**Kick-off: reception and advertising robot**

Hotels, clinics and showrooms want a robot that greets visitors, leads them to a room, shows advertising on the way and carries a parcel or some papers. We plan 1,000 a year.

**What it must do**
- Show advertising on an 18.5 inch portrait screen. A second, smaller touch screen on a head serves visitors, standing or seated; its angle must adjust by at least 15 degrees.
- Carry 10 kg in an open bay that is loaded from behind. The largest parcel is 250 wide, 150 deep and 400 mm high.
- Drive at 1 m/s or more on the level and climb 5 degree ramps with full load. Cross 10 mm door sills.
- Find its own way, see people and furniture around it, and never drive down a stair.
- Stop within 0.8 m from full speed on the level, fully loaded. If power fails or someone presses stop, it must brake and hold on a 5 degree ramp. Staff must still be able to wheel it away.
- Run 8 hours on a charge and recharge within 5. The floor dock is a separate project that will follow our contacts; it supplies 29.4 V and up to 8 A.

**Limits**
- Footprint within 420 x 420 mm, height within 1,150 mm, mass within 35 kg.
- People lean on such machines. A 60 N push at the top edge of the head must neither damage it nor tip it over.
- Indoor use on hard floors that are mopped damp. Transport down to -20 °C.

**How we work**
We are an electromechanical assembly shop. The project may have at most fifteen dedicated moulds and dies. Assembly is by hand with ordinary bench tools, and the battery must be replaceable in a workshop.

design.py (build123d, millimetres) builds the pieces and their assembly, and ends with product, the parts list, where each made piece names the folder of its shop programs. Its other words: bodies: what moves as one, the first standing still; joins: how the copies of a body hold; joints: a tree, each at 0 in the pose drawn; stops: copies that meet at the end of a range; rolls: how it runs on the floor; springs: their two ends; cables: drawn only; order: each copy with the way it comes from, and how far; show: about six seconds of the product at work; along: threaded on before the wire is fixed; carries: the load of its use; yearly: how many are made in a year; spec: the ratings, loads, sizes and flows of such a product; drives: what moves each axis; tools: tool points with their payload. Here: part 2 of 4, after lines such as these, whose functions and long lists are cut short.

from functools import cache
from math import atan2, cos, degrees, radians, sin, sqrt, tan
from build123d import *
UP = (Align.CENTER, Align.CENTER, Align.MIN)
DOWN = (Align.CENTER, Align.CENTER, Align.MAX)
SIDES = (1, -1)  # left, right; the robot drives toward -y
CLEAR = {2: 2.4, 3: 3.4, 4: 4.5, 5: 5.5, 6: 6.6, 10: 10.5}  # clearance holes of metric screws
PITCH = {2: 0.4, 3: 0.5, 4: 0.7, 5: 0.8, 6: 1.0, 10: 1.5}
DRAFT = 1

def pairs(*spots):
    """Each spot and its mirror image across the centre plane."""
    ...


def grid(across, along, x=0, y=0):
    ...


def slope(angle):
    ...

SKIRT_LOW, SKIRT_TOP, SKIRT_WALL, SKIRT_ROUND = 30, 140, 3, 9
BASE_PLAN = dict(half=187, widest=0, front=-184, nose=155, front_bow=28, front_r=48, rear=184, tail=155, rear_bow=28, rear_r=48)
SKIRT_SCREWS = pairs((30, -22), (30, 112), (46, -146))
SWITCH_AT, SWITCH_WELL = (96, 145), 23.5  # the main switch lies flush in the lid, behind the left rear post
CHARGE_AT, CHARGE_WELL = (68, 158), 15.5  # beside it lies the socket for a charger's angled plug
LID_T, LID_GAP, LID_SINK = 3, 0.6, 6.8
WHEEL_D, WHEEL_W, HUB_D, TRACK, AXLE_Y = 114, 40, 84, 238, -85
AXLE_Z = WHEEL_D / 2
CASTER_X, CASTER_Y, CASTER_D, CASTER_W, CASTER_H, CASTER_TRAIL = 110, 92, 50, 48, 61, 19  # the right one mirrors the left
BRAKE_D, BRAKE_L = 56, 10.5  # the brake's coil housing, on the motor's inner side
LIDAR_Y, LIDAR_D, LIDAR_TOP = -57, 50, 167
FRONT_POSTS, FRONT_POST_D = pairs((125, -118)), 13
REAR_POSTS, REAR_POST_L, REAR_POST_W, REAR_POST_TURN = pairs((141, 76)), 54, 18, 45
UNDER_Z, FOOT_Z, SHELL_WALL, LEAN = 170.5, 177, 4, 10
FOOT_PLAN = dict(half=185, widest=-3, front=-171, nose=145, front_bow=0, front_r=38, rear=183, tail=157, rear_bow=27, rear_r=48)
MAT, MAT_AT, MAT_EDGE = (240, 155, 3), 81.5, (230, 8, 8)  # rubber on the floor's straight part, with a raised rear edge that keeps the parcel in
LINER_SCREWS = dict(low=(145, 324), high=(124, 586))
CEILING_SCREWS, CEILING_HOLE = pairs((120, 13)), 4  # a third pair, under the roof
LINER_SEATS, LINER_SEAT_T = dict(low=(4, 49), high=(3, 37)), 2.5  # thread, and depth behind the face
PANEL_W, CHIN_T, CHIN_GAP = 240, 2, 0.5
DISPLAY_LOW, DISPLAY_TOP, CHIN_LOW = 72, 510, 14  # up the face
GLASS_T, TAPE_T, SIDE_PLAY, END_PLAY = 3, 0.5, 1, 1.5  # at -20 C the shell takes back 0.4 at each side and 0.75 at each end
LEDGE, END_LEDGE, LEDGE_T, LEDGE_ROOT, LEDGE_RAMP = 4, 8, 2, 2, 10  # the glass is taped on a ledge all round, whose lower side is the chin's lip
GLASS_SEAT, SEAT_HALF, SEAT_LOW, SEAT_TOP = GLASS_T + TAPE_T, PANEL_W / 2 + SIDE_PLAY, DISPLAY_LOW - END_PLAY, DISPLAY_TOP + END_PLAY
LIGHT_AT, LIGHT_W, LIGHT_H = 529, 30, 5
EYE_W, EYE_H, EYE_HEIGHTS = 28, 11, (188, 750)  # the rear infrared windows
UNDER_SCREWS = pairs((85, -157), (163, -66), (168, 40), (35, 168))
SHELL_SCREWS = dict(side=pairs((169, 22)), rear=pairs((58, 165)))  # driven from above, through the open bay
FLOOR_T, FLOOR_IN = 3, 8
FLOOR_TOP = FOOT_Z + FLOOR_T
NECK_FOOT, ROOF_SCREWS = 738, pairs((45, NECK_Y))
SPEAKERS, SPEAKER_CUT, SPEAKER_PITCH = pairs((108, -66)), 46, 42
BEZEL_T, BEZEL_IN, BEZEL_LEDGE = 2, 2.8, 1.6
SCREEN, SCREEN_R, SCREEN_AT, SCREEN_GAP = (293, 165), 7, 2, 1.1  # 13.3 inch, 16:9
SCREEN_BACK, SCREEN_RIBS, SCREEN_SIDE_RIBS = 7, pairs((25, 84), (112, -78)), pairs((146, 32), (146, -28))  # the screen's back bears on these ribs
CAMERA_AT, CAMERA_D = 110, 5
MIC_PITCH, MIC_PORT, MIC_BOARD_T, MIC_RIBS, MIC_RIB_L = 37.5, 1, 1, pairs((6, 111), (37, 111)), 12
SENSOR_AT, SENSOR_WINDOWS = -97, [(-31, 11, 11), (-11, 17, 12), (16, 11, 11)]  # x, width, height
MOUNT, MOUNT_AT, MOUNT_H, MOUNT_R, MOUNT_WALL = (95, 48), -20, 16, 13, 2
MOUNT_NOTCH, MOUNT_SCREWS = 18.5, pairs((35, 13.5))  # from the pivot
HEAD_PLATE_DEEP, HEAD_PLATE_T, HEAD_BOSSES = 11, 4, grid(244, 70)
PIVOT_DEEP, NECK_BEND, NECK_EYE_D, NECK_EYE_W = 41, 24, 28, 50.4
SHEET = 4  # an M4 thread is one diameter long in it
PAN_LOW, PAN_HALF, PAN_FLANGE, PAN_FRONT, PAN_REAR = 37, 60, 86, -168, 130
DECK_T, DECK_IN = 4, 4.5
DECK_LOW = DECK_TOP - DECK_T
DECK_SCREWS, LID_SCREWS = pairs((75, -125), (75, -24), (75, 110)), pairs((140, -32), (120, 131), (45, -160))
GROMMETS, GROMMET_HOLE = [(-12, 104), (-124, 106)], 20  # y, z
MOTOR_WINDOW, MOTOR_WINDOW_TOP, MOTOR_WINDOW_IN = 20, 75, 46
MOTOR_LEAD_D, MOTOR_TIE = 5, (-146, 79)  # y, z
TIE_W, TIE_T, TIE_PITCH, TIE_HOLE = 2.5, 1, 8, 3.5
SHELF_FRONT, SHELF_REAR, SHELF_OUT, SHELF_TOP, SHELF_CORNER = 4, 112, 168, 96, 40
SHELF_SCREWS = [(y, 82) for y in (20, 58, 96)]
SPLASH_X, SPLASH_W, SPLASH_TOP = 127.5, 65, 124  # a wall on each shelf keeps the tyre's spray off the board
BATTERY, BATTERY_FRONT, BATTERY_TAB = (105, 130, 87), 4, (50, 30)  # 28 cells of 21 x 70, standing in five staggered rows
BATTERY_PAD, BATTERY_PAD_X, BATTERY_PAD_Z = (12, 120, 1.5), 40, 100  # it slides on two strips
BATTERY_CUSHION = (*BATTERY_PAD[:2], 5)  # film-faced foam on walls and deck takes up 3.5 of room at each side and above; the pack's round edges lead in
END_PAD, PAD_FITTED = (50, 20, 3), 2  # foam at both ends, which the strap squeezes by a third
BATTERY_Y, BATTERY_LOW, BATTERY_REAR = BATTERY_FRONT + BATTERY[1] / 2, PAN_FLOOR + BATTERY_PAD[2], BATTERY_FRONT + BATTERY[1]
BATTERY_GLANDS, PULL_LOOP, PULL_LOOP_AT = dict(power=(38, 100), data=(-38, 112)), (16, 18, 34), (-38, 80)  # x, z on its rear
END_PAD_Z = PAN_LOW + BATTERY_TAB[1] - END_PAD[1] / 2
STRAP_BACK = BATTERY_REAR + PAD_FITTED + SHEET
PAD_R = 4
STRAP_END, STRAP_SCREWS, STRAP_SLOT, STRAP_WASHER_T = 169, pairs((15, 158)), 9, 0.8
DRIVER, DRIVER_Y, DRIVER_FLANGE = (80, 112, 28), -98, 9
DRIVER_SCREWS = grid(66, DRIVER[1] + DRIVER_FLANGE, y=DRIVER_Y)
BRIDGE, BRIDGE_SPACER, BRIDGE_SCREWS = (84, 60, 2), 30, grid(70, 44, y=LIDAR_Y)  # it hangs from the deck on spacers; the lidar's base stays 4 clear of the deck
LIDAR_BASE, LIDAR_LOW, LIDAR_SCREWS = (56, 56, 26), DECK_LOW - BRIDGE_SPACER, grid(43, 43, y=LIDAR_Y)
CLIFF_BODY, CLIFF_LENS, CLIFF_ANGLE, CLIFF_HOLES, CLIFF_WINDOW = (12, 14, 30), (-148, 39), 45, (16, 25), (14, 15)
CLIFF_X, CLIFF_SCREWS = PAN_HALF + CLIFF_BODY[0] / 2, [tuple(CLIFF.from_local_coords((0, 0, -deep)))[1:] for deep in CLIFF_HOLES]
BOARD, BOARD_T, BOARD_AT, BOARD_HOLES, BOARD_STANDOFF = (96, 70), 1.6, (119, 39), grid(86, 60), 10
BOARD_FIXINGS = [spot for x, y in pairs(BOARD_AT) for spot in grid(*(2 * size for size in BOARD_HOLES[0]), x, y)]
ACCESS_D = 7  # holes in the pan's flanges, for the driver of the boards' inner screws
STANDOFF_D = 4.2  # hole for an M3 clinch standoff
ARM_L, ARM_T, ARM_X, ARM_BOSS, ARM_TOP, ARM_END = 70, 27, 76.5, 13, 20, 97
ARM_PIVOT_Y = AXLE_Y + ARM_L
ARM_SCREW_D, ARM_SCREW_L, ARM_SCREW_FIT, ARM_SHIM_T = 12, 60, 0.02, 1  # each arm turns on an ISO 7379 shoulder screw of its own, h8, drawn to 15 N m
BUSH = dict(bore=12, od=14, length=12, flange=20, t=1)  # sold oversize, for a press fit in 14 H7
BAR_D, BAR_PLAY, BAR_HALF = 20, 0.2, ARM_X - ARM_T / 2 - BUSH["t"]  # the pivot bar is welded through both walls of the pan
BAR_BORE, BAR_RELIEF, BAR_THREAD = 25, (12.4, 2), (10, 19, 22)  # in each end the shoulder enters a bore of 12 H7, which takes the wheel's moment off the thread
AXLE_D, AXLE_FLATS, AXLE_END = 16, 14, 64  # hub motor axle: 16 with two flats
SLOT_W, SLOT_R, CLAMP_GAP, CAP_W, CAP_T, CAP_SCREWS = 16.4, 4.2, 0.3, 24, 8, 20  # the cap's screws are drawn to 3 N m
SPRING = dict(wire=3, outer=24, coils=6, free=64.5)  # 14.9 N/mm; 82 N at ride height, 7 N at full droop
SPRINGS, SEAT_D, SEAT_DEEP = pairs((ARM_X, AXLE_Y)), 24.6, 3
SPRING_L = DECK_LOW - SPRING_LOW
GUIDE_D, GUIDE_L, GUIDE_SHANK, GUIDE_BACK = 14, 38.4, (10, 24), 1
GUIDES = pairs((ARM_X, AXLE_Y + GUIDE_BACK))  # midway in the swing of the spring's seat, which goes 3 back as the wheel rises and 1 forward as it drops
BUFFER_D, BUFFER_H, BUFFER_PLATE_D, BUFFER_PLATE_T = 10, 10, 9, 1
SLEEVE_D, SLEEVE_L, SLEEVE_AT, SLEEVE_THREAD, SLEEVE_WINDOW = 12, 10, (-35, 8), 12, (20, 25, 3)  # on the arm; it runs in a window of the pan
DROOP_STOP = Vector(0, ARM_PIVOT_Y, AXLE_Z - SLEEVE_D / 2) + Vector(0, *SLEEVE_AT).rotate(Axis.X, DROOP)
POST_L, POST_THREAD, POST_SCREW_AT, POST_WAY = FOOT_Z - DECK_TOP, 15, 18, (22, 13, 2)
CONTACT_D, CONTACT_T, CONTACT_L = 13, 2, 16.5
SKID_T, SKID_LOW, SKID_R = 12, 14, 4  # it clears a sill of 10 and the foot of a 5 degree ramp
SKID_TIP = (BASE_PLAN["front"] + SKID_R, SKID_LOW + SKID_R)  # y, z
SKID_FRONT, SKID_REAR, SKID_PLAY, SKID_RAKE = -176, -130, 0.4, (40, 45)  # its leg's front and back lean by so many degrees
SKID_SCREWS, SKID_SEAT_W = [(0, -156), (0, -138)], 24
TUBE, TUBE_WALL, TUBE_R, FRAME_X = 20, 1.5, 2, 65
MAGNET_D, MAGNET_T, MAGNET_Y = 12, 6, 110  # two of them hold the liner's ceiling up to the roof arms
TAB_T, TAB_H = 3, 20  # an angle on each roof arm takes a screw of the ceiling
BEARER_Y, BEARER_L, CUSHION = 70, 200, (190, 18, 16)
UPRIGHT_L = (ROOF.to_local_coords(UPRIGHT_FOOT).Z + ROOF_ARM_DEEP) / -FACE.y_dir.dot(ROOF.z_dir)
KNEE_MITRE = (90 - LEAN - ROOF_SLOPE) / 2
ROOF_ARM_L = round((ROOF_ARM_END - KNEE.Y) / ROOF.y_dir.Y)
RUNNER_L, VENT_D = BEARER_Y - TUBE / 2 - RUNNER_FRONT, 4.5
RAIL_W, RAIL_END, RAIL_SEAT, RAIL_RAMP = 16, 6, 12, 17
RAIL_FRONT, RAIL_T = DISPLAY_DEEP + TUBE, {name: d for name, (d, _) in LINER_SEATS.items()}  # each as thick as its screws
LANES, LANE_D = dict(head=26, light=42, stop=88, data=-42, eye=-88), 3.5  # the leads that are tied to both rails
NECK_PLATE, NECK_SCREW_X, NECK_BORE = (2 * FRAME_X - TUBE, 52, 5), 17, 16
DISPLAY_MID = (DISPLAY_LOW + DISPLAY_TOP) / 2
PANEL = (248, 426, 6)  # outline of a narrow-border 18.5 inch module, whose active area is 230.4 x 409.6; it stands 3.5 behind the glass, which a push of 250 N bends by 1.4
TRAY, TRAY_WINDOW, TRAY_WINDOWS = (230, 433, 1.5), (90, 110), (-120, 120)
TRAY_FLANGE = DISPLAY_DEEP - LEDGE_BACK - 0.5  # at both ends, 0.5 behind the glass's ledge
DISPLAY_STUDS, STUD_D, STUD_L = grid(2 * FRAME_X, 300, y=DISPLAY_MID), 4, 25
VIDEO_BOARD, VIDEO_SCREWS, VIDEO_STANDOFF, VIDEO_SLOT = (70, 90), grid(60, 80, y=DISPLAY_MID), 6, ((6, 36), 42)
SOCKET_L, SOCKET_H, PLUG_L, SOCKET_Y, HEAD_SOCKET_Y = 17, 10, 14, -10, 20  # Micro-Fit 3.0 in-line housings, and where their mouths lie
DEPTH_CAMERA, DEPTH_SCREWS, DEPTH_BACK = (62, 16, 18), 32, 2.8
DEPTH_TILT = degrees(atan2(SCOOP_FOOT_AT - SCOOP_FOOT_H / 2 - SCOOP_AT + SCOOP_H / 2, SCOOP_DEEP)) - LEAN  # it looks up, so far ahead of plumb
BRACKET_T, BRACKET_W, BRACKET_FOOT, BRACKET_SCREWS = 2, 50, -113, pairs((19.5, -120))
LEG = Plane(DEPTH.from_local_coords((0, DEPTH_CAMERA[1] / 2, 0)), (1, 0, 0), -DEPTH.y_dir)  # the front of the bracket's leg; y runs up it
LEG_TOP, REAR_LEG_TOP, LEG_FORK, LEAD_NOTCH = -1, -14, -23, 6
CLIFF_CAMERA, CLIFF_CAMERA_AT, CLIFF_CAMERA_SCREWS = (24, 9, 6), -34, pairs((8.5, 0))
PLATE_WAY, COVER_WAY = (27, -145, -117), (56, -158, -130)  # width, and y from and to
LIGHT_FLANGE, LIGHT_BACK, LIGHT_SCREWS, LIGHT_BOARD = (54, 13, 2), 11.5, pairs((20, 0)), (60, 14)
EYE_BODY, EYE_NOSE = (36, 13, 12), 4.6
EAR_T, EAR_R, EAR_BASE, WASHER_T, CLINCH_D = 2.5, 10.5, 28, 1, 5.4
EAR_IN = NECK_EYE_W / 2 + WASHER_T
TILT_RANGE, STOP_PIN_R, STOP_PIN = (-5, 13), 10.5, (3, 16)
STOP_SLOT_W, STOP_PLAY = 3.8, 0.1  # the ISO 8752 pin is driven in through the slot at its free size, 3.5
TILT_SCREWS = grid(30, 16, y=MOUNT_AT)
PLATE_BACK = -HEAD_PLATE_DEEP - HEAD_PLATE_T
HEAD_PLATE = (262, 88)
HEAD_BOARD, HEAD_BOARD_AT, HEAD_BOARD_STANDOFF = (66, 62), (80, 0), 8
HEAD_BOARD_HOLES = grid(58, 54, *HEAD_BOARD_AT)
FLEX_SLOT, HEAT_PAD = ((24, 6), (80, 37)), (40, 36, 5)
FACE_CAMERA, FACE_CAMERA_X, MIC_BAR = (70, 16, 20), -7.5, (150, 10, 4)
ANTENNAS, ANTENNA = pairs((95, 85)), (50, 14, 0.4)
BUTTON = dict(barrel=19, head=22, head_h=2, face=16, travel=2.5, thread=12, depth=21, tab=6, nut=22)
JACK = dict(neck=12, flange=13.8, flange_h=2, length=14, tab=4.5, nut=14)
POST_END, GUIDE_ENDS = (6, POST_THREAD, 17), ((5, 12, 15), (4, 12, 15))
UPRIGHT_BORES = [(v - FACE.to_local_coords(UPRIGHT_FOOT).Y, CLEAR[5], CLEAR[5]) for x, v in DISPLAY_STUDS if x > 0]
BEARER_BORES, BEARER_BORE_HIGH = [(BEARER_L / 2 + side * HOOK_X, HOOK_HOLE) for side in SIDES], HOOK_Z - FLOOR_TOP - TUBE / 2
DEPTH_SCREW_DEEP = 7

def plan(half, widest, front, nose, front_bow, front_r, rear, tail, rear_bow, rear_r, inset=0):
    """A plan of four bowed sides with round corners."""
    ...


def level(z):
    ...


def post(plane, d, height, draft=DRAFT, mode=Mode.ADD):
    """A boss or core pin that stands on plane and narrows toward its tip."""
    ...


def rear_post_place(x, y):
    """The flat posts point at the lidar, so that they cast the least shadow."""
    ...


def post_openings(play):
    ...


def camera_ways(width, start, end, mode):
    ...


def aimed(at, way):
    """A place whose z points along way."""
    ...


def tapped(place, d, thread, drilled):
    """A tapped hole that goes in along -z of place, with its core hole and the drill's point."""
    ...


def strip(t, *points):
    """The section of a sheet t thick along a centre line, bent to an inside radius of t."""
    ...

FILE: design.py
def holes(plane, spots, d, depth):
    with BuildSketch(plane, mode=Mode.PRIVATE) as circles:
        with Locations(*spots):
            Circle(d / 2)
    extrude(circles.sketch, amount=depth, both=True, mode=Mode.SUBTRACT)


def tie_holes(*spots):
    return [(x + side * TIE_PITCH / 2, y) for x, y in spots for side in SIDES]


def make_pan():
    """A trough for battery and driver; its walls carry arms, shelves and deck."""
    wall, floor, top = PAN_HALF - SHEET / 2, PAN_LOW + SHEET / 2, DECK_LOW - SHEET / 2
    tab_y = BATTERY_FRONT - PAD_FITTED - SHEET / 2
    with BuildPart() as pan:
        with BuildSketch(Plane.XZ.offset(-PAN_REAR)):
            add(strip(SHEET, (-PAN_FLANGE, top), (-wall, top), (-wall, floor), (wall, floor), (wall, top), (PAN_FLANGE, top)))
        extrude(amount=PAN_REAR - PAN_FRONT)
        with BuildSketch(level(PAN_LOW)):  # a tongue of the floor backs the skid
            with Locations((0, PAN_FRONT)):
                RectangleRounded(SKID_SEAT_W, 2 * (PAN_FRONT - SKID_FRONT), SHEET)
        extrude(amount=SHEET)
        with BuildSketch(level(PAN_LOW)):  # the battery's stop is folded up out of the floor
            with Locations((0, tab_y - 3 * SHEET)):
                RectangleRounded(BATTERY_TAB[0] + 2 * SHEET, BATTERY_TAB[1] + 4 * SHEET, 1, align=(Align.CENTER, Align.MIN))
        extrude(amount=SHEET, mode=Mode.SUBTRACT)
        with BuildSketch(Plane.YZ):
            add(strip(SHEET, (tab_y - 3 * SHEET, floor), (tab_y, floor), (tab_y, PAN_LOW + BATTERY_TAB[1])))
        extrude(amount=BATTERY_TAB[0] / 2, both=True)
        with BuildSketch(Plane.YZ):
            with Locations((AXLE_Y, DECK_LOW)):  # way for the springs
                RectangleRounded(SPRING["outer"] + 8, 6 * SHEET, 1.5)
            with Locations((DROOP_STOP.Y, DROOP_STOP.Z)):  # the arm's sleeve comes down on this window's sill
                RectangleRounded(*SLEEVE_WINDOW, align=(Align.CENTER, Align.MIN))
        extrude(amount=PAN_FLANGE, both=True, mode=Mode.SUBTRACT)
        with BuildSketch(Plane.YZ.offset(MOTOR_WINDOW_IN), Plane.YZ.offset(-PAN_FLANGE)):  # the motors' leads swing clear of these windows' edges
            with Locations((AXLE_Y, MOTOR_WINDOW_TOP)):
                RectangleRounded(MOTOR_WINDOW, MOTOR_WINDOW_TOP, 6, align=(Align.CENTER, Align.MAX))
        extrude(amount=PAN_FLANGE - MOTOR_WINDOW_IN, mode=Mode.SUBTRACT)
        for spots, d in ((GROMMETS, GROMMET_HOLE), ([(ARM_PIVOT_Y, AXLE_Z)], BAR_D + BAR_PLAY), (tie_holes(MOTOR_TIE), TIE_HOLE), (SHELF_SCREWS, 4), (CLIFF_SCREWS, 3)):
            holes(Plane.YZ, spots, d, PAN_HALF)
        holes(level(PAN_LOW), SKIRT_SCREWS + DRIVER_SCREWS, 4, SHEET)
        holes(level(PAN_LOW), SKID_SCREWS, 3, SHEET)
        holes(level(DECK_LOW), DECK_SCREWS, 4, SHEET)
        holes(level(DECK_LOW), [(x, y) for x, y in BOARD_FIXINGS if abs(x) < PAN_FLANGE], ACCESS_D, SHEET)
    return pan.part


def make_nose_skid():
    """It meets the floor before the tipping robot's balance point, and slides on its round tip; its foot lies flush with the skirt's underside."""
    front, back = SKID_RAKE
    with BuildPart() as skid:
        with BuildSketch(Plane.YZ) as side:
            with BuildLine():
                tip = CenterArc(SKID_TIP, SKID_R, 180 - front, 180 + front - back)
                throat = (SKID_FRONT, (tip @ 0).Y + (SKID_FRONT - (tip @ 0).X) / slope(front))
                root = ((tip @ 1).X + (SKIRT_LOW - (tip @ 1).Y) * slope(back), SKIRT_LOW)
                Polyline(tip @ 1, root, (SKID_REAR, SKIRT_LOW), (SKID_REAR, PAN_LOW), (SKID_FRONT, PAN_LOW), throat, tip @ 0)
            make_face()
            fillet([side.vertices().sort_by_distance(corner)[0] for corner in (throat, root)], SKID_T / 2)
        extrude(amount=SKID_T / 2, both=True)
        holes(level(SKIRT_LOW), SKID_SCREWS, CLEAR[3], PAN_LOW - SKIRT_LOW)
    return skid.part


def make_pivot_bar():
    """Along z, about its middle; the bores are reamed in line after welding, and each runs out in a relief."""
    with BuildPart() as bar:
        Cylinder(BAR_D / 2, 2 * BAR_HALF)
        chamfer(bar.edges().filter_by(GeomType.CIRCLE), 0.5)
        for end in (Pos(0, 0, BAR_HALF), Rot(180, 0, 0) * Pos(0, 0, BAR_HALF)):
            seat = end * Pos(0, 0, -BAR_BORE)
            with Locations(end):
                CounterSinkHole(ARM_SCREW_D / 2, ARM_SCREW_D / 2 + 0.5, BAR_BORE, counter_sink_angle=90)
            with Locations(seat):
                Cylinder(BAR_RELIEF[0] / 2, BAR_RELIEF[1], align=UP, mode=Mode.SUBTRACT)
            tapped(seat, *BAR_THREAD)
    return bar.part


def rear_post_screws():
    return [tuple((rear_post_place(*at) * Pos(side * POST_SCREW_AT, 0)).position)[:2] for at in REAR_POSTS for side in SIDES]


def post_fixings():
    with Locations(*FRONT_POSTS, *rear_post_screws()):
        Circle(CLEAR[6] / 2, mode=Mode.SUBTRACT)
    with Locations(*[rear_post_place(*at) for at in REAR_POSTS]):
        RectangleRounded(POST_WAY[0] + 2, POST_WAY[1] + 2, POST_WAY[2] + 1, mode=Mode.SUBTRACT)  # wider than the post's way, which keeps the lead off this edge


def make_deck():
    with BuildPart() as deck:
        with BuildSketch():
            add(plan(**BASE_PLAN, inset=DECK_IN))
            post_fixings()
            for spots, d in (([(0, LIDAR_Y)], LIDAR_D + 4), (DECK_SCREWS, CLEAR[4]), (GUIDES, CLEAR[5]), (LID_SCREWS + BRIDGE_SCREWS, 3), (STRAP_SCREWS, 4),
                             ([SWITCH_AT], BUTTON["barrel"] + 0.4), ([CHARGE_AT], JACK["neck"] + 0.4)):
                with Locations(*spots):
                    Circle(d / 2, mode=Mode.SUBTRACT)
        extrude(amount=DECK_T)
    return deck.part


def make_lid():
    with BuildPart() as lid:
        with BuildSketch():
            add(plan(**BASE_PLAN, inset=SKIRT_WALL + LID_GAP))
            post_openings(0.4)
            for spots, d in (([(0, LIDAR_Y)], LIDAR_D + 2), (DECK_SCREWS + GUIDES, 10.5), ([SWITCH_AT], SWITCH_WELL), ([CHARGE_AT], CHARGE_WELL)):
                with Locations(*spots):
                    Circle(d / 2, mode=Mode.SUBTRACT)
        extrude(amount=LID_T)
        with Locations(*[(x, y, LID_T) for x, y in LID_SCREWS]):
            CounterSinkHole(CLEAR[3] / 2, LID_SINK / 2, counter_sink_angle=90)
    return lid.part


def make_left_shelf():
    """Carries a caster below and a board above, behind a splash wall."""
    wall, shelf = PAN_HALF + SHEET / 2, CASTER_H + SHEET / 2
    with BuildPart() as bracket:
        with BuildSketch(Plane.XZ.offset(-SHELF_REAR)):
            add(strip(SHEET, (wall, SHELF_TOP), (wall, shelf), (SHELF_OUT, shelf)))
        extrude(amount=SHELF_REAR - SHELF_FRONT)
        chamfer(bracket.edges().filter_by(Axis.Z).group_by(Axis.X)[-1].sort_by(Axis.Y)[-1], SHELF_CORNER)
        fillet(bracket.edges().filter_by(Axis.Z).filter_by(lambda e: e.center().X > CASTER_X), 3)
        with BuildSketch(Plane.YZ.offset(SPLASH_X)):
            add(strip(SHEET, (SHELF_FRONT + SHEET, shelf), (SHELF_FRONT - 1.5 * SHEET, shelf), (SHELF_FRONT - 1.5 * SHEET, SPLASH_TOP)))
        extrude(amount=SPLASH_W / 2, both=True)
        fillet(bracket.edges().filter_by(Axis.Y).group_by(Axis.Z)[-1], 5)
        holes(Plane.YZ.offset(wall), SHELF_SCREWS, CLEAR[4], SHEET)
        holes(level(shelf), [(CASTER_X, CASTER_Y)], CLEAR[10], SHEET)
        holes(level(shelf), [(BOARD_AT[0] + x, BOARD_AT[1] + y) for x, y in BOARD_HOLES], STANDOFF_D, SHEET)
    return bracket.part


def make_right_shelf():
    with BuildPart() as bracket:
        mirror(make_left_shelf(), about=Plane.YZ)
    return bracket.part


def make_lidar_bridge():
    with BuildPart() as bridge:
        with BuildSketch():
            with Locations((0, LIDAR_Y)):
                RectangleRounded(*BRIDGE[:2], 5)
            with Locations(*BRIDGE_SCREWS, *LIDAR_SCREWS):
                Circle(CLEAR[3] / 2, mode=Mode.SUBTRACT)
        extrude(amount=BRIDGE[2])
    return bridge.part


def make_battery_strap():
    """It hangs from the deck, and is pushed against the battery in its slots before the screws are tightened."""
    foot, back = DECK_LOW - SHEET / 2, STRAP_BACK - SHEET / 2
    with BuildPart() as strap:
        with BuildSketch(Plane.YZ):
            add(strip(SHEET, (STRAP_END, foot), (back, foot), (back, END_PAD_Z - END_PAD[1] / 2)))
        extrude(amount=END_PAD[0] / 2, both=True)
        fillet(strap.edges().filter_by(Axis.Y).group_by(Axis.Z)[0] + strap.edges().filter_by(Axis.Z).group_by(Axis.Y)[-1], PAD_R)
        with BuildSketch(level(foot)):
            with Locations(*STRAP_SCREWS):
                SlotOverall(STRAP_SLOT, CLEAR[4], rotation=90)
        extrude(amount=SHEET, both=True, mode=Mode.SUBTRACT)
    return strap.part


def pad(length, width, thickness):
    with BuildPart() as foam:
        with BuildSketch():
            RectangleRounded(length, width, PAD_R)
        extrude(amount=thickness)
    return foam.part


def make_battery_pad():
    return pad(*BATTERY_PAD)


def make_battery_cushion():
    return pad(*BATTERY_CUSHION)


def make_end_pad():
    return pad(*END_PAD)


def make_bay_cushion():
    return pad(*CUSHION)


def make_bay_mat():
    return pad(*MAT)


def make_mat_edge():
    with BuildPart() as edge:
        block(MAT_EDGE)
    return edge.part

def make_swing_arm():
    """About its pivot; the axle lies in the slot, with its flats between the slot's roof and the cap."""
    low = CLAMP_GAP - AXLE_FLATS / 2
    with BuildPart() as arm:
        with BuildSketch(Plane.YZ) as side:
            Polygon((0, low), (0, ARM_TOP), (-ARM_END, ARM_TOP), (-ARM_END, low), align=None)
            with Locations((0, (ARM_TOP - ARM_BOSS) / 2)):
                SlotOverall(ARM_TOP + ARM_BOSS, 2 * ARM_BOSS, rotation=90)
            for spot, radius in (((-ARM_BOSS, low), 8), ((-ARM_END, low), 2), ((-ARM_END, ARM_TOP), 2)):
                fillet(side.vertices().sort_by_distance(spot)[0], radius)
            with Locations((-ARM_L, AXLE_FLATS / 2)):
                RectangleRounded(SLOT_W, 2 * AXLE_D, SLOT_R, align=(Align.CENTER, Align.MAX), mode=Mode.SUBTRACT)
        extrude(amount=ARM_T / 2, both=True)
        with Locations(*[aimed((side * ARM_T / 2, 0, 0), (side, 0, 0)) for side in SIDES]):
            CounterSinkHole(BUSH["od"] / 2, BUSH["od"] / 2 + 0.5, ARM_T, counter_sink_angle=90)
        for side in SIDES:  # tapped from both faces, so that one arm serves left and right
            with Locations(aimed((side * ARM_T / 2, *SLEEVE_AT), (side, 0, 0))):
                CounterBoreHole((6 - PITCH[6]) / 2, 3, SLEEVE_THREAD, ARM_T)
        with Locations((0, -ARM_L, ARM_TOP)):
            Hole(SEAT_D / 2, SEAT_DEEP)
            with GridLocations(0, 2 * CAP_SCREWS, 1, 2):
                Hole(CLEAR[6] / 2)
    return arm.part


def make_axle_cap():
    with BuildPart() as cap:
        with BuildSketch():
            RectangleRounded(CAP_W, 2 * (ARM_END - ARM_L), 4)
            with GridLocations(0, 2 * CAP_SCREWS, 1, 2):
                Circle(3, mode=Mode.SUBTRACT)
        extrude(amount=CAP_T)
    return cap.part


def make_spring():
    """The room that its coils take at ride height."""
    with BuildPart() as spring:
        with BuildSketch():
            Circle(SPRING["outer"] / 2)
            Circle(SPRING["outer"] / 2 - SPRING["wire"], mode=Mode.SUBTRACT)
        extrude(amount=SPRING_L)
    return spring.part


def pillar(d, length, top, bottom):
    """A turned rod with a tapped hole (thread, its depth, drilled depth) in each end."""
    with BuildPart() as rod:
        Cylinder(d / 2, length, align=UP)
        chamfer(rod.edges().filter_by(GeomType.CIRCLE), 0.5)
        tapped(Pos(0, 0, length), *top)
        tapped(Rot(180, 0, 0), *bottom)
    return rod.part


def make_spring_guide():
    """Its collar locates the top of the spring; round its shank the coils have room to swing with the arm."""
    (shank_d, shank_l), (top, bottom) = GUIDE_SHANK, GUIDE_ENDS
    collar, shank = GUIDE_D / 2, shank_d / 2
    with BuildPart() as guide:
        with BuildSketch(Plane.XZ):
            Polygon((0, 0), (shank, 0), (shank, shank_l), (collar, shank_l + collar - shank), (collar, GUIDE_L), (0, GUIDE_L), align=None)
        revolve(axis=Axis.Z)
        rims = guide.edges().filter_by(GeomType.CIRCLE).sort_by(Axis.Z)
        chamfer([rims[0], rims[-1]], 0.5)
        tapped(Pos(0, 0, GUIDE_L), *top)
        tapped(Rot(180, 0, 0), *bottom)
    return guide.part


def make_front_post():
    return pillar(FRONT_POST_D, POST_L, POST_END, POST_END)


def rear_post_section():
    with BuildSketch(mode=Mode.PRIVATE) as section:
        SlotOverall(REAR_POST_L, REAR_POST_W)
        RectangleRounded(*POST_WAY, mode=Mode.SUBTRACT)  # a lead crosses the slot in here, and is threaded with its plug on
        with GridLocations(2 * POST_SCREW_AT, 0, 2, 1):
            Circle((6 - PITCH[6]) / 2, mode=Mode.SUBTRACT)
    return section.sketch.face()


def make_rear_post():
    with BuildPart() as flat_post:
        extrude(rear_post_section(), amount=POST_L, dir=(0, 0, 1))
        for end in (Pos(0, 0, POST_L), Rot(180, 0, 0)):
            with Locations(end):
                with GridLocations(2 * POST_SCREW_AT, 0, 2, 1):
                    Cylinder(3, POST_THREAD, align=DOWN, mode=Mode.SUBTRACT)
    return flat_post.part


def make_charging_contact():
    """Its head lies under z = 0."""
    with BuildPart() as contact:
        Cylinder(CONTACT_D / 2, CONTACT_T, align=DOWN)
        chamfer(contact.edges().sort_by(Axis.Z)[0], CONTACT_T / 2)
        Cylinder(2, CONTACT_L, align=UP)
        chamfer(contact.edges().sort_by(Axis.Z)[-1], 0.5)
    return contact.part


def circuit_board(size, radius, spots, d):
    with BuildPart() as board:
        with BuildSketch():
            RectangleRounded(*size, radius)
            with Locations(*spots):
                Circle(d / 2, mode=Mode.SUBTRACT)
        extrude(amount=BOARD_T)
    return board.part


def make_power_board():
    return circuit_board(BOARD, 3, BOARD_HOLES, 3.2)


def make_light_board():
    return circuit_board(LIGHT_BOARD, 2, LIGHT_SCREWS, 2.7)


# ======== Body frame

def tube(length, start=0, end=0, bores=(), high=0):
    """Square tube along x, mitred in the xy plane, with cross holes (x, diameter in the +y wall, diameter in the other) at z = high."""
    with BuildPart() as bar:
        with BuildSketch(Plane.YZ.offset(-TUBE)):
            RectangleRounded(TUBE, TUBE, TUBE_R)
            RectangleRounded(TUBE - 2 * TUBE_WALL, TUBE - 2 * TUBE_WALL, TUBE_R - TUBE_WALL, mode=Mode.SUBTRACT)
        extrude(amount=length + 2 * TUBE)
        split(bisect_by=Plane((0, 0, 0), z_dir=(1, -slope(start), 0)))
        split(bisect_by=Plane((length, 0, 0), z_dir=(-1, slope(end), 0)))
        for x, *sizes in bores:
            for side, d in zip(SIDES, sizes):
                holes(Plane.XZ.offset(-side * TUBE / 2), [(x, high)], d, 2 * TUBE_WALL)
    return bar.part


def make_upright():
    """The display's studs pass both walls, with 0.75 of play to centre the panel in the window."""
    return tube(UPRIGHT_L, -LEAN, KNEE_MITRE, UPRIGHT_BORES)


def make_roof_arm():
    return tube(ROOF_ARM_L, -KNEE_MITRE)


def make_runner():
    return tube(RUNNER_L, LEAN, bores=[(RUNNER_L / 2, VENT_D, VENT_D)])


def make_bearer():
    """The liner's hooks enter its rear wall."""
    return tube(BEARER_L, bores=BEARER_BORES, high=BEARER_BORE_HIGH)


def speaker_screws():
    return [spot for at in SPEAKERS for spot in grid(SPEAKER_PITCH, SPEAKER_PITCH, *at)]


def bracket_screws():
    return [(x, side * y) for side in SIDES for x, y in BRACKET_SCREWS]


def make_floor_plate():
    with BuildPart() as plate:
        with BuildSketch():
            add(plan(**FOOT_PLAN, inset=FLOOR_IN))
            post_fixings()
            camera_ways(*PLATE_WAY, Mode.SUBTRACT)
            for spots, d in ((SPEAKERS, SPEAKER_CUT), (SHELL_SCREWS["side"] + SHELL_SCREWS["rear"] + UNDER_SCREWS + bracket_screws() + speaker_screws(), 3)):
                with Locations(*spots):
                    Circle(d / 2, mode=Mode.SUBTRACT)
        extrude(amount=FLOOR_T)
    return plate.part


def make_low_rail():
    """Its ends are cranked back to meet the liner."""
    x, (d, seat), t = LINER_SCREWS["low"][0], LINER_SEATS["low"], RAIL_T["low"]
    crank = seat - RAIL_FRONT - t
    half = [(x - RAIL_SEAT - RAIL_RAMP, t / 2), (x - RAIL_SEAT, t / 2 - crank), (x + RAIL_END, t / 2 - crank)]
    with BuildPart() as bar:
        with BuildSketch(Plane.XZ):
            add(strip(t, *[(-u, v) for u, v in half[::-1]], *half))
        extrude(amount=RAIL_W / 2, both=True)
        fillet(bar.edges().filter_by(Axis.Z), 3)
        holes(level(-crank), pairs((x, 0)), d, t)
        holes(Plane.XY, tie_holes(*[(lane, 0) for lane in LANES.values()]), TIE_HOLE, t)
    return bar.part


def make_high_rail():
    x, d = LINER_SCREWS["high"][0], LINER_SEATS["high"][0]
    with BuildPart() as bar:
        with BuildSketch():
            RectangleRounded(2 * (x + RAIL_END), RAIL_W, 3)
            for spots, hole in ((pairs((x, 0)), d), (tie_holes(*[(lane, 0) for lane in LANES.values()]), TIE_HOLE)):
                with Locations(*spots):
                    Circle(hole / 2, mode=Mode.SUBTRACT)
        extrude(amount=RAIL_T["high"])
    return bar.part


def make_ceiling_tab():
    """About its screw, with x outward; the liner bears on z = 0."""
    leg = FRAME_X + (TUBE + TAB_T) / 2 - CEILING_SCREWS[0][0]
    with BuildPart() as angle:
        with BuildSketch(Plane.XZ):
            add(strip(TAB_T, (leg, TAB_H), (leg, TAB_T / 2), (RAIL_END, TAB_T / 2)))
        extrude(amount=RAIL_W / 2, both=True)
        fillet(angle.edges().filter_by(Axis.Z).group_by(Axis.X)[-1], 3)
        holes(Plane.XY, [(0, 0)], 3, TAB_T)
    return angle.part


def make_neck_plate():
    with BuildPart() as plate:
        with BuildSketch():
            Rectangle(*NECK_PLATE[:2])
            Circle(NECK_BORE / 2 + 3, mode=Mode.SUBTRACT)
            for x, d in ((NECK_SCREW_X, CLEAR[5]), (ROOF_SCREWS[0][0], 4.2)):
                with GridLocations(2 * x, 0, 2, 1):
                    Circle(d / 2, mode=Mode.SUBTRACT)
        extrude(amount=NECK_PLATE[2])
    return plate.part


def make_display_tray():
    """The panel is taped to its front; studs and standoffs are clinched flush with that face. Its flanges lead a push on the glass's ends past the panel, into the uprights."""
    width, length, t = TRAY
    low, top = (DISPLAY_MID - side * (length - t) / 2 for side in SIDES)
    with BuildPart() as tray:
        with BuildSketch(Plane.YZ):
            add(strip(t, (low, TRAY_FLANGE), (low, t / 2), (top, t / 2), (top, TRAY_FLANGE)))
        extrude(amount=width / 2, both=True)
        fillet(tray.edges().filter_by(Axis.Y).group_by(Axis.Z)[-1], 2)
        with BuildSketch():
            with Locations((0, DISPLAY_MID)):
                with Locations(*[(0, v) for v in TRAY_WINDOWS]):
                    RectangleRounded(*TRAY_WINDOW, 10)
                with Locations((VIDEO_SLOT[1], 0)):  # way for the panel's flat cable
                    SlotOverall(*VIDEO_SLOT[0][::-1], rotation=90)
            for spots, d in ((DISPLAY_STUDS, STUD_D), (VIDEO_SCREWS, STANDOFF_D)):
                with Locations(*spots):
                    Circle(d / 2)
        extrude(amount=t, mode=Mode.SUBTRACT)
    return tray.part


def leg_bracket(height):
    """A leaning leg on two feet; between them a tongue runs on through the floor plate, and carries a cliff camera."""
    top, foot = LEG.from_local_coords((0, height, -BRACKET_T / 2)), FLOOR_TOP + BRACKET_T / 2
    tongue, tip = CLIFF_CAMERA[0], CLIFF_CAMERA_AT - CLIFF_CAMERA[1] / 2
    with BuildPart() as bracket:
        with BuildSketch(Plane.YZ):
            add(strip(BRACKET_T, (top.Y, top.Z), (top.Y + (top.Z - foot) * slope(DEPTH_TILT), foot), (BRACKET_FOOT, foot)))
        extrude(amount=BRACKET_W / 2, both=True)
        with BuildSketch(LEG):
            with Locations((0, LEG_FORK)):
                Rectangle(tongue + 2 * BRACKET_T, BRACKET_W, align=(Align.CENTER, Align.MAX))
        extrude(amount=-BRACKET_W, mode=Mode.SUBTRACT)
        with BuildSketch(LEG) as blade:
            with Locations((0, tip)):
                Rectangle(tongue, LEG_FORK - tip, align=(Align.CENTER, Align.MIN))
                fillet(blade.vertices().group_by(Axis.Y)[0], BRACKET_T)
                SlotOverall(CLIFF_CAMERA[1] + LEAD_NOTCH, LEAD_NOTCH, rotation=90, mode=Mode.SUBTRACT)
            with Locations(*[(x, CLIFF_CAMERA_AT) for x, _ in CLIFF_CAMERA_SCREWS]):
                Circle(CLEAR[2] / 2, mode=Mode.SUBTRACT)
        extrude(amount=-BRACKET_T)
        holes(level(foot), BRACKET_SCREWS, CLEAR[3], BRACKET_T)
    return bracket.part


def make_camera_bracket():
    """In front, the leg also carries the depth camera."""
    with BuildPart() as bracket:
        add(leg_bracket(LEG_TOP))
        holes(LEG, pairs((DEPTH_SCREWS / 2, -DEPTH_SCREW_DEEP)), CLEAR[3], BRACKET_T)
    return bracket.part


def make_rear_bracket():
    """Its leg is shorter, and stays clear of the liner's floor."""
    return leg_bracket(REAR_LEG_TOP)


def leaning(deep):
    """The face, or a plane so deep behind it, as the light guide sees it."""
    return Plane(Rot(-LEAN, 0, 0)).offset(-deep)


def make_light_guide():
    """Its lens ends flush with the face; its flange lies against the shell's inside, and two bosses carry the board."""
    with BuildPart() as guide:
        with BuildSketch(level(-SHELL_WALL - 1)):
            SlotOverall(LIGHT_W + 0.1, LIGHT_H + 0.1)
        extrude(amount=SHELL_WALL + 2, taper=DRAFT)
        split(bisect_by=leaning(0), keep=Keep.BOTTOM)
        with BuildSketch(leaning(SHELL_WALL)):
            RectangleRounded(*LIGHT_FLANGE[:2], 3)
        extrude(amount=LIGHT_FLANGE[2], dir=(0, 0, -1))
        for x, y in LIGHT_SCREWS:
            post(Pos(x, y, -SHELL_WALL - 1) * Rot(180, 0, 0), 5, LIGHT_BACK - SHELL_WALL - 1)
            post(Pos(x, y, -LIGHT_BACK), 1.8, LIGHT_BACK - SHELL_WALL - LIGHT_FLANGE[2] + 0.5, DRAFT / 2, Mode.SUBTRACT)
    return guide.part


# ======== Head's inside

def make_head_plate():
    with BuildPart() as plate:
        with BuildSketch():
            RectangleRounded(*HEAD_PLATE, 8)
            reach = [(x, MOUNT_AT + y) for x, y in MOUNT_SCREWS]  # for the driver of the mount cover's screws
            for spots, d in ((HEAD_BOSSES, CLEAR[3]), (TILT_SCREWS, CLEAR[4]), (HEAD_BOARD_HOLES, STANDOFF_D), (reach, 8)):
                with Locations(*spots):
                    Circle(d / 2, mode=Mode.SUBTRACT)
            with Locations(FLEX_SLOT[1]):
                SlotOverall(*FLEX_SLOT[0], mode=Mode.SUBTRACT)
        extrude(amount=HEAD_PLATE_T)
    return plate.part


def make_tilt_bracket():
    """About the pivot; its base lies toward +z, against the head plate."""
    base, ear = PIVOT_DEEP + PLATE_BACK - EAR_T / 2, EAR_IN + EAR_T / 2
    with BuildPart() as bracket:
        with BuildSketch(Plane.XZ):
            add(strip(EAR_T, (-ear, -EAR_R), (-ear, base), (ear, base), (ear, -EAR_R)))
        extrude(amount=EAR_BASE / 2, both=True)
        with BuildSketch(Plane.YZ):
            Circle(EAR_R)
            Polygon((EAR_R, 0), (EAR_BASE / 2, EAR_BASE / 2), (EAR_BASE / 2, PIVOT_DEEP), (-EAR_BASE / 2, PIVOT_DEEP), (-EAR_BASE / 2, EAR_BASE / 2), (-EAR_R, 0), align=None)
            Circle(4.1, mode=Mode.SUBTRACT)
            short = degrees(((STOP_SLOT_W - STOP_PIN[0]) / 2 - STOP_PLAY) / STOP_PIN_R)
            with BuildLine(mode=Mode.PRIVATE) as travel:  # the stop pins run in this slot
                CenterArc((0, 0), STOP_PIN_R, 90 - TILT_RANGE[1] + short, TILT_RANGE[1] - TILT_RANGE[0] - 2 * short)
            SlotArc(travel.wire(), STOP_SLOT_W, mode=Mode.SUBTRACT)
        extrude(amount=2 * ear, both=True, mode=Mode.INTERSECT)
        holes(level(base), [(x, y - MOUNT_AT) for x, y in TILT_SCREWS], CLINCH_D, EAR_T)
    return bracket.part


# ======== Bought units, in the sizes of their kind

def block(size, at=(0, 0, 0), align=UP, mode=Mode.ADD):
    with Locations(at):
        Box(*size, align=align, mode=mode)


def disc(d, z0, z1, at=(0, 0), mode=Mode.ADD):
    with Locations((*at, z0)):
        Cylinder(d / 2, z1 - z0, align=UP, mode=mode)


def make_hub_stator():
    """About the wheel's middle, z outward: the axle with its flats, the shoulder, the brake and the wound stack."""
    end, shoulder = AXLE_END - TRACK / 2, ARM_X + ARM_T / 2 - TRACK / 2
    with BuildPart() as stator:
        with BuildSketch(level(end)):
            Circle(AXLE_D / 2)
            Rectangle(AXLE_FLATS, AXLE_D, mode=Mode.INTERSECT)
        extrude(amount=shoulder - end)
        disc(22, shoulder, -10)
        disc(BRAKE_D, shoulder + 1, shoulder + 1 + BRAKE_L)
        disc(70, -10, 10)
        disc(15, 10, 15)
        with BuildSketch():  # slots between the wound teeth
            with PolarLocations(30, 18):
                Rectangle(11, 3)
        extrude(amount=10, both=True, mode=Mode.SUBTRACT)
    return stator.part


def make_hub_rotor():
    """The rim with its magnets, and two screwed covers that hold the bearings."""
    half = WHEEL_W / 2 - 3
    with BuildPart() as rotor:
        disc(HUB_D, -half, half)
        disc(71, -11, 11, mode=Mode.SUBTRACT)
        disc(22.1, -half, 0, mode=Mode.SUBTRACT)
        disc(15.1, 0, 15.1, mode=Mode.SUBTRACT)
        disc(34, half, half + 2)
        chamfer(rotor.edges().sort_by(Axis.Z)[-1], 1.5)
        with Locations((0, 0, half), (0, 0, -half)):
            with PolarLocations(HUB_D / 2 - 4.5, 6):
                Cylinder(2.5, 3, mode=Mode.SUBTRACT)  # sunk cover screws
    return rotor.part


def make_tyre():
    with BuildPart() as tyre:
        Cylinder(WHEEL_D / 2, WHEEL_W)
        fillet(tyre.edges().filter_by(GeomType.CIRCLE), 5)
        Cylinder(HUB_D / 2, WHEEL_W, mode=Mode.SUBTRACT)
    return tyre.part


CASTER_TREAD, CASTER_SEAT, CASTER_PIN = 16.5, 3, 25.5
CASTER_AXLE = Location((CASTER_TRAIL, 0, CASTER_D / 2 - CASTER_H), (90, 0, 0))


def make_caster_stem():
    with BuildPart() as stem:
        disc(10, 0, 15)
        chamfer(stem.edges().sort_by(Axis.Z)[-1], 1)
        with BuildSketch():
            RegularPolygon(8, 6, major_radius=False)
        extrude(amount=-CASTER_SEAT)
        disc(8, -CASTER_PIN, 0)
    return stem.part


def make_caster_hood():
    gap = CASTER_W - 2 * CASTER_TREAD
    with BuildPart() as hood:
        with BuildSketch(Plane(CASTER_AXLE)):
            Circle(CASTER_D / 2 + 3)
            Rectangle(3 * CASTER_D, 3 * CASTER_D, rotation=15, align=(Align.CENTER, Align.MAX), mode=Mode.SUBTRACT)  # its lower edge is 18 over the floor
        extrude(amount=CASTER_W / 2 - 0.5, both=True)
        fillet(hood.edges().filter_by(GeomType.CIRCLE), 1.5)
        disc(gap + 3, -CASTER_SEAT - 0.2 - CASTER_D / 2, -CASTER_SEAT - 0.2)
        with Locations(CASTER_AXLE):
            Cylinder(CASTER_D * 0.3, gap)
            with Locations(*[(0, 0, side * (CASTER_W + gap) / 4) for side in SIDES]):
                Cylinder(CASTER_D / 2 + 1, CASTER_TREAD, mode=Mode.SUBTRACT)
            Cylinder(3, CASTER_W - 8)
        disc(8.2, -CASTER_PIN - 0.2, 0, mode=Mode.SUBTRACT)
    return hood.part


def caster_wheel(turn):
    with BuildPart() as wheel:
        with Locations(CASTER_AXLE * Rot(turn, 0, 0)):
            disc(CASTER_D, CASTER_W / 2 - CASTER_TREAD + 0.3, CASTER_W / 2)
        fillet(wheel.edges().filter_by(GeomType.CIRCLE), 2.5)
        with Locations(CASTER_AXLE * Rot(turn, 0, 0)):
            disc(CASTER_D * 0.72, CASTER_W / 2 - 1.5, CASTER_W / 2, mode=Mode.SUBTRACT)
            disc(CASTER_D * 0.24, CASTER_W / 2 - 3, CASTER_W / 2)
            disc(6.2, 0, CASTER_W / 2 - 3.9, mode=Mode.SUBTRACT)
    return wheel.part


def make_caster_left_wheel():
    return caster_wheel(180)


def make_caster_right_wheel():
    return caster_wheel(0)


def make_battery():
    with BuildPart() as pack:
        block(BATTERY)
        fillet(pack.edges(), 4)
        with Locations(*[aimed((x, BATTERY[1] / 2, z - BATTERY_LOW), (0, 1, 0)) for x, z in BATTERY_GLANDS.values()]):
            Cylinder(5, 2, align=UP)  # the leads' glands
        width, reach, high = PULL_LOOP
        with BuildSketch(Plane.YZ.offset(PULL_LOOP_AT[0])):  # the loop that it is pulled out by
            with Locations((BATTERY[1] / 2, PULL_LOOP_AT[1] - BATTERY_LOW)):
                Ellipse(reach, high / 2)
                Ellipse(reach - 1.5, high / 2 - 1.5, mode=Mode.SUBTRACT)
        extrude(amount=width / 2, both=True)
    return pack.part


def make_motor_driver():
    with BuildPart() as driver:
        block(DRIVER)
        with Locations((0, 0, DRIVER[2])):  # cooling fins
            with GridLocations(6, 0, 12, 1):
                Box(3, DRIVER[1] - 56, 8, mode=Mode.SUBTRACT)
        block((DRIVER[0], DRIVER[1] + 2 * DRIVER_FLANGE, 2))
        for side in SIDES:  # plug-in terminals: motors in front, supply and bus behind
            block((DRIVER[0] - 10, 10, 8), (0, side * (DRIVER[1] / 2 - 8), DRIVER[2]))
        holes(Plane.XY, [(x, y - DRIVER_Y) for x, y in DRIVER_SCREWS], CLEAR[4], 2)
    return driver.part


def make_lidar():
    with BuildPart() as lidar:
        with BuildSketch():
            RectangleRounded(*LIDAR_BASE[:2], 6)
        extrude(amount=LIDAR_BASE[2])
        disc(LIDAR_D, LIDAR_BASE[2], LIDAR_TOP - LIDAR_LOW)
        fillet(lidar.edges().sort_by(Axis.Z)[-1], 2)
        holes(Plane.XY, [(x, y - LIDAR_Y) for x, y in LIDAR_SCREWS], 3, 7)
    return lidar.part


def module(size, spots, *parts):
    """A bought board with its tall parts (size, x, y) on +z."""
    with BuildPart() as board:
        add(circuit_board(size, 3, spots, 3.2))
        for part, x, y in parts:
            block(part, (x, y, BOARD_T))
    return board.part


def make_computer():
    fins = [((2, 44, 14), 5 * k, 0) for k in range(-4, 5)]
    return module(BOARD, BOARD_HOLES, ((42, 44, 4), 0, 0), *fins, ((14, 44, 10), 40, 0), ((56, 10, 10), -6, 29))


def make_fan():
    with BuildPart() as fan:
        with BuildSketch():
            RectangleRounded(40, 40, 4)
            Circle(19, mode=Mode.SUBTRACT)
            Circle(11)
            with PolarLocations(15, 7):
                Rectangle(10, 3, rotation=20)
        extrude(amount=10)
    return fan.part


def make_head_board():
    spots = [(x - HEAD_BOARD_AT[0], y - HEAD_BOARD_AT[1]) for x, y in HEAD_BOARD_HOLES]
    return module(HEAD_BOARD, spots, ((30, 30, 6), 2, 0), ((8, 32, 9), -29, 0), ((36, 6, 4), 0, 27), ((36, 6, 4), 0, -27), ((6, 24, 4), 29, 0))


def make_video_board():
    spots = [(x, y - DISPLAY_MID) for x, y in VIDEO_SCREWS]
    return module(VIDEO_BOARD, spots, ((22, 22, 5), 0, 8), ((14, 14, 4), 0, -16), ((44, 8, 8), 0, 41), ((44, 8, 8), 0, -41))


def make_display():
    """The bare panel module; its back lies on z = 0."""
    with BuildPart() as display:
        block(PANEL)
    return display.part


def make_touch_glass():
    """On the face; it touches nothing but its tape."""
    with BuildPart() as glass:
        block((PANEL_W, DISPLAY_TOP - DISPLAY_LOW, GLASS_T), (0, DISPLAY_MID, 0), DOWN)
    return glass.part


def make_glass_tape():
    """It comes on the glass's back, seals the edge, and shears as the shell shrinks."""
    with BuildPart() as tape:
        with BuildSketch(level(-GLASS_SEAT)):
            with Locations((0, DISPLAY_MID)):
                Rectangle(PANEL_W, DISPLAY_TOP - DISPLAY_LOW)
                Rectangle(PANEL_W - 2 * LEDGE, DISPLAY_TOP - DISPLAY_LOW - 2 * END_LEDGE, mode=Mode.SUBTRACT)
        extrude(amount=TAPE_T)
    return tape.part


def make_head_display():
    with BuildPart() as display:
        with BuildSketch():
            RectangleRounded(*SCREEN, SCREEN_R)
        extrude(amount=BEZEL_T)
        block((SCREEN[0] + 8, SCREEN[1] + 10, SCREEN_BACK - BEZEL_T), align=DOWN)
    return display.part


def make_depth_camera():
    with BuildPart() as camera:
        with BuildSketch():
            RectangleRounded(*DEPTH_CAMERA[:2], 3)
        extrude(amount=-DEPTH_CAMERA[2])
        holes(Plane.XZ.offset(-DEPTH_CAMERA[1] / 2), pairs((DEPTH_SCREWS / 2, -DEPTH_SCREW_DEEP)), 3, 5)
    return camera.part


def make_face_camera():
    with BuildPart() as camera:
        block(FACE_CAMERA, (FACE_CAMERA_X, 0, 0), DOWN)
        for x, width, height in SENSOR_WINDOWS:
            with BuildSketch():
                with Locations((x, 0)):
                    SlotOverall(width - 0.6, height - 0.6) if width > height else Circle(width / 2 - 0.3)
            extrude(amount=BEZEL_T - 0.8)
    return camera.part


def make_microphone_bar():
    """The microphones listen through the board; its tape seals each of them to a port in the bezel."""
    with BuildPart() as bar:
        block((*MIC_BAR[:2], MIC_BOARD_T), align=DOWN)
        with GridLocations(MIC_PITCH, 0, 4, 1):
            Box(6, 6, MIC_BAR[2] - 1, align=DOWN)
            Cylinder(MIC_PORT / 2, 2 * MIC_BOARD_T, align=DOWN, mode=Mode.SUBTRACT)
        block((9, 9, MIC_BAR[2]), align=DOWN)
        disc(CAMERA_D - 0.6, 0, BEZEL_T - 0.6)
    return bar.part


def make_antenna():
    with BuildPart() as foil:
        block(ANTENNA)
    return foil.part


def make_infrared_sensor():
    """Its window lies on z = 0."""
    with BuildPart() as sensor:
        with BuildSketch():
            SlotOverall(EYE_W, EYE_H)
        extrude(amount=-EYE_NOSE)
        block(EYE_BODY, (0, 0, -EYE_NOSE), DOWN)
    return sensor.part


def make_cliff_sensor():
    """It looks along z, out of z = 0."""
    with BuildPart() as sensor:
        block(CLIFF_BODY, align=DOWN)
        chamfer(sensor.edges().filter_by(Axis.X), 1)
        holes(Plane.XY, pairs((2.5, 0)), 3.5, 0.5)  # emitter and receiver
        holes(Plane.YZ, [(0, -deep) for deep in CLIFF_HOLES], CLEAR[3], CLIFF_BODY[0])
    return sensor.part


def make_cliff_camera():
    """Its back lies on z = 0, and it looks along z."""
    with BuildPart() as camera:
        with BuildSketch():
            RectangleRounded(*CLIFF_CAMERA[:2], 2)
        extrude(amount=CLIFF_CAMERA[2])
        holes(level(CLIFF_CAMERA[2]), pairs((3, 0)), 4, 0.3)  # emitter and receiver
        holes(Plane.XY, CLIFF_CAMERA_SCREWS, 2, 4)
    return camera.part


def make_charge_socket(neck, flange, flange_h, length, tab, **others):
    """For a barrel plug of 5.5 x 2.5; its flange seats on z = 0."""
    with BuildPart() as socket:
        disc(flange, 0, flange_h)
        chamfer(socket.edges().sort_by(Axis.Z)[-1], 0.5)
        disc(neck, -length, 0)
        disc(6.3, flange_h - 10, flange_h, mode=Mode.SUBTRACT)
        disc(2.45, flange_h - 10, flange_h - 1)
        for side in SIDES:
            block((0.4, 2.2, tab), (side * neck / 4, 0, -length), DOWN)
    return socket.part


def socket_width(ways):
    return 1.5 * ways + 4

def make_socket(ways):
    """It lies on z = 0 with its mouth at y = 0, and has a ramp for the plug's latch."""
    with BuildPart() as socket:
        block((socket_width(ways), SOCKET_L, SOCKET_H), (0, -SOCKET_L / 2, 0))
        block((socket_width(ways) - 2, PLUG_L, SOCKET_H - 2), (0, 0, 1), mode=Mode.SUBTRACT)
        with BuildSketch(Plane.YZ):
            Polygon((-0.5, SOCKET_H), (-3.5, SOCKET_H + 0.7), (-3.5, SOCKET_H), align=None)
        extrude(amount=1.5, both=True)
    return socket.part


def make_plug(ways):
    """As it sits in its socket."""
    back, top = PLUG_L / 2, SOCKET_H
    with BuildPart() as housing:
        block((socket_width(ways) - 2.2, PLUG_L, SOCKET_H - 2.2), (0, 0, 1.1))
        chamfer(housing.faces().sort_by(Axis.Y)[0].edges(), 0.5)
        with BuildSketch(Plane.YZ):  # latch
            Polygon((back, top - 2), (back, top + 1.8), (-6, top + 1.8), (-6, top + 0.9), (-3.6, top + 0.1), (-3.6, top + 0.8), (back - 2, top + 0.8), (back - 2, top - 2), align=None)
        extrude(amount=2, both=True)
    return housing.part


def make_speaker():
    """Its flange lies on z = 0 and it sounds toward -z."""
    with BuildPart() as speaker:
        with BuildSketch():
            RectangleRounded(SPEAKER_PITCH + 10, SPEAKER_PITCH + 10, 5)
        extrude(amount=2)
        with Locations((0, 0, 2)):
            Cone(SPEAKER_CUT / 2, 16, 13, align=UP)
        disc(36, 15, 26)
        Cone(SPEAKER_CUT / 2 - 2, 7, 10, align=UP, mode=Mode.SUBTRACT)
        holes(Plane.XY, grid(SPEAKER_PITCH, SPEAKER_PITCH), CLEAR[3], 2)
    return speaker.part


def make_button_body(barrel, head, head_h, face, travel, thread, depth, tab, nut):
    """A panel push button; its head seats on z = 0."""
    with BuildPart() as body:
        disc(head, 0, head_h)
        chamfer(body.edges().sort_by(Axis.Z)[-1], head_h / 2)
        disc(barrel, -thread, 0)
        disc(barrel - 2, -depth, 0)
        for side in SIDES:
            block((0.5, barrel / 7, tab), (side * barrel / 4, 0, -depth), DOWN)
        disc(face + 0.2, -0.1 - travel, head_h, mode=Mode.SUBTRACT)
    return body.part


def make_button_cap(head_h, face, **others):
    with BuildPart() as cap:
        disc(face, 0, head_h + 0.6)
        fillet(cap.edges().sort_by(Axis.Z)[-1], 0.6)
    return cap.part


# ======== Standard parts

def make_nut(d, flats, height):
    with BuildPart() as nut:
        disc(flats / cos(radians(30)) + 0.1, 0, height)
        chamfer(nut.edges().filter_by(GeomType.CIRCLE), min(flats / 16, height / 6))
        with BuildSketch():
            RegularPolygon(flats / 2, 6, major_radius=False)
            Circle(d / 2, mode=Mode.SUBTRACT)
        extrude(amount=height, mode=Mode.INTERSECT)
    return nut.part


def make_flange_nut():
    with BuildPart() as nut:
        add(make_nut(10, 15, 10))
        add(make_ring(10, 21.8, 1.5))
    return nut.part


def make_lock_nut():
    """ISO 10511 M4."""
    with BuildPart() as nut:
        add(make_nut(4, 7, 3.2))
        with Locations((0, 0, 3.2)):
            Cone(3.3, 2.8, 1.8, align=UP)
        disc(4, 0, 5, mode=Mode.SUBTRACT)
    return nut.part


def make_clinch_nut():
    with BuildPart() as nut:
        disc(7.9, 0, 2)
        disc(CLINCH_D, -0.9, 0)
        disc(4, -0.9, 2, mode=Mode.SUBTRACT)
    return nut.part


RING_T, RING_BARREL, RING_SLEEVE = 0.75, 3.3, (7, 17)


def make_ring_terminal():
    with BuildPart() as terminal:
        with BuildSketch():
            Circle(4)
            Rectangle(RING_SLEEVE[0] - 0.2, 2.8, align=(Align.MIN, Align.CENTER))
            Circle(2.15, mode=Mode.SUBTRACT)
        extrude(amount=RING_T)
        with Locations(aimed((RING_SLEEVE[0] - 0.8, 0, RING_BARREL / 2), (1, 0, 0))):
            add(make_ring(RING_BARREL - 2 * RING_T, RING_BARREL, 4.8))
    return terminal.part


def make_terminal_sleeve():
    with BuildPart() as sleeve:
        with Locations(aimed((RING_SLEEVE[0], 0, RING_BARREL / 2), (1, 0, 0))):
            add(make_ring(RING_BARREL + 0.06, 4.3, RING_SLEEVE[1] - RING_SLEEVE[0]))
    return sleeve.part


def make_cable_tie(sheet, cable):
    """Drawn shut through two holes of a sheet that lies under z = 0, round a cable that runs on it along y."""
    half = (TIE_PITCH - TIE_T) / 2 - 0.4
    with BuildPart() as tie:
        for grow, mode in ((TIE_T, Mode.ADD), (0, Mode.SUBTRACT)):
            with BuildSketch(Plane.XZ) as loop:
                Polygon((-half - grow, -sheet - grow), (half + grow, -sheet - grow), (half + grow, cable + grow), (-half - grow, cable + grow), align=None)
                fillet(loop.vertices().group_by(Axis.Y)[-1], cable / 2 + grow)
            extrude(amount=TIE_W / 2, both=True, mode=mode)
        block((4.5, 4.5, 3.5), (0, 0, cable))
    return tie.part


def make_magnet():
    with BuildPart() as magnet:
        disc(MAGNET_D, 0, MAGNET_T)
        chamfer(magnet.edges().filter_by(GeomType.CIRCLE), 0.15)
    return magnet.part


def make_heat_pad():
    with BuildPart() as gap_pad:
        block(HEAT_PAD)
    return gap_pad.part


def make_ring(bore, outer, height):
    with BuildPart() as ring:
        disc(outer, 0, height)
        disc(bore, 0, height, mode=Mode.SUBTRACT)
    return ring.part


SCREW_HEADS = {"ISO4762": {5: (8.5, 5, 4), 6: (10, 6, 5)}, "ISO7380": {3: (5.7, 1.65, 2), 4: (7.6, 2.2, 2.5), 5: (9.5, 2.75, 3), 6: (10.5, 3.3, 4)}, "ISO7045": {2: (4, 1.6, 0), 3: (5.6, 2.4, 0)},
               "ISO10642": {3: (6.72, 1.86, 2)}, "TAPPING": {2.2: (4.2, 1.8, 0), 2.9: (5.5, 2.4, 0), 3.5: (6.6, 2.9, 0)}}  # head's diameter and height, key


@cache
def make_screw(name):
    """A screw by its standard's name; the head bears on z = 0."""
    standard, size = name.split()
    d, length = map(float, size.lstrip("M").split("x"))
    head, high, key = SCREW_HEADS[standard][d]
    top = 0 if standard == "ISO10642" else high
    tip = (0.1 * d, 0.8 * d) if standard == "TAPPING" else (0.38 * d, 0.12 * d)
    with BuildPart() as screw:
        with BuildSketch(Plane.XZ):
            with BuildLine():
                Polyline((0, top), (0, -length), (tip[0], -length), (d / 2, tip[1] - length), (d / 2, top - high), (head / 2, 0))
                if standard == "ISO4762":
                    Polyline((head / 2, 0), (head / 2, 0.9 * high), (0.45 * head, high), (0, high))
                elif top:
                    rim = high * (0.15 if key else 0.45)
                    Line((head / 2, 0), (head / 2, rim))
                    RadiusArc((head / 2, rim), (0.22 * head, high), -0.6 * head)
                    Line((0.22 * head, high), (0, high))
                else:
                    Line((head / 2, 0), (0, 0))
            make_face()
        revolve(axis=Axis.Z)
        with BuildSketch(level(top)):
            if key:
                RegularPolygon(key / 2, 6, major_radius=False)
            else:
                Rectangle(0.5 * head, 0.12 * head)
                Rectangle(0.12 * head, 0.5 * head)
        extrude(amount=-0.55 * high, mode=Mode.SUBTRACT)
    return screw.part


def make_shoulder_screw(d, length, thread, thread_l, neck_l, head, high, key):
    """ISO 7379; the shoulder seats on z = 0."""
    with BuildPart() as screw:
        disc(head, length, length + high)
        chamfer(screw.edges().sort_by(Axis.Z)[-1], 0.04 * head)
        with BuildSketch(level(length + high)):
            RegularPolygon(key / 2, 6, major_radius=False)
        extrude(amount=-0.6 * high, mode=Mode.SUBTRACT)
        disc(d, 0, length)
        disc(0.78 * thread, -neck_l, 0)
        disc(thread, -thread_l, -neck_l)
        chamfer(screw.edges().sort_by(Axis.Z)[0], 0.6 * PITCH[thread])
    return screw.part


def make_bush():
    with BuildPart() as bush:
        disc(BUSH["od"], BUSH["t"] - BUSH["length"], 0)
        chamfer(bush.edges().sort_by(Axis.Z)[0], 0.5)
        disc(BUSH["flange"], 0, BUSH["t"])
        disc(BUSH["bore"] + 0.06, -BUSH["length"], BUSH["t"], mode=Mode.SUBTRACT)
    return bush.part


def make_buffer_stud():
    with BuildPart() as stud:
        disc(4, 0, 10)
        chamfer(stud.edges().sort_by(Axis.Z)[-1], 0.4)
        disc(BUFFER_PLATE_D, -BUFFER_PLATE_T, 0)
    return stud.part


def make_buffer():
    with BuildPart() as rubber:
        disc(BUFFER_D, -BUFFER_H, 0)
        fillet(rubber.edges().sort_by(Axis.Z)[0], 0.9)
        disc(BUFFER_PLATE_D, -BUFFER_PLATE_T, 0, mode=Mode.SUBTRACT)
    return rubber.part


def make_grommet():
    """A snap bushing; its flange seats on z = 0."""
    body = GROMMET_HOLE / 2 - 0.05
    with BuildPart() as grommet:
        with BuildSketch(Plane.XZ):
            Polygon((8.7, 1.5), (11.5, 1.5), (11.5, 0), (body, 0), (body, -SHEET - 0.3), (body + 0.5, -SHEET - 0.3), (body - 0.3, -SHEET - 3), (8.7, -SHEET - 3), align=None)
        revolve(axis=Axis.Z)
        with PolarLocations(0, 3, angular_range=180):  # slits that let the barbs spring
            Box(GROMMET_HOLE + 2, 1.5, 2 * SHEET + 1, align=DOWN, mode=Mode.SUBTRACT)
    return grommet.part
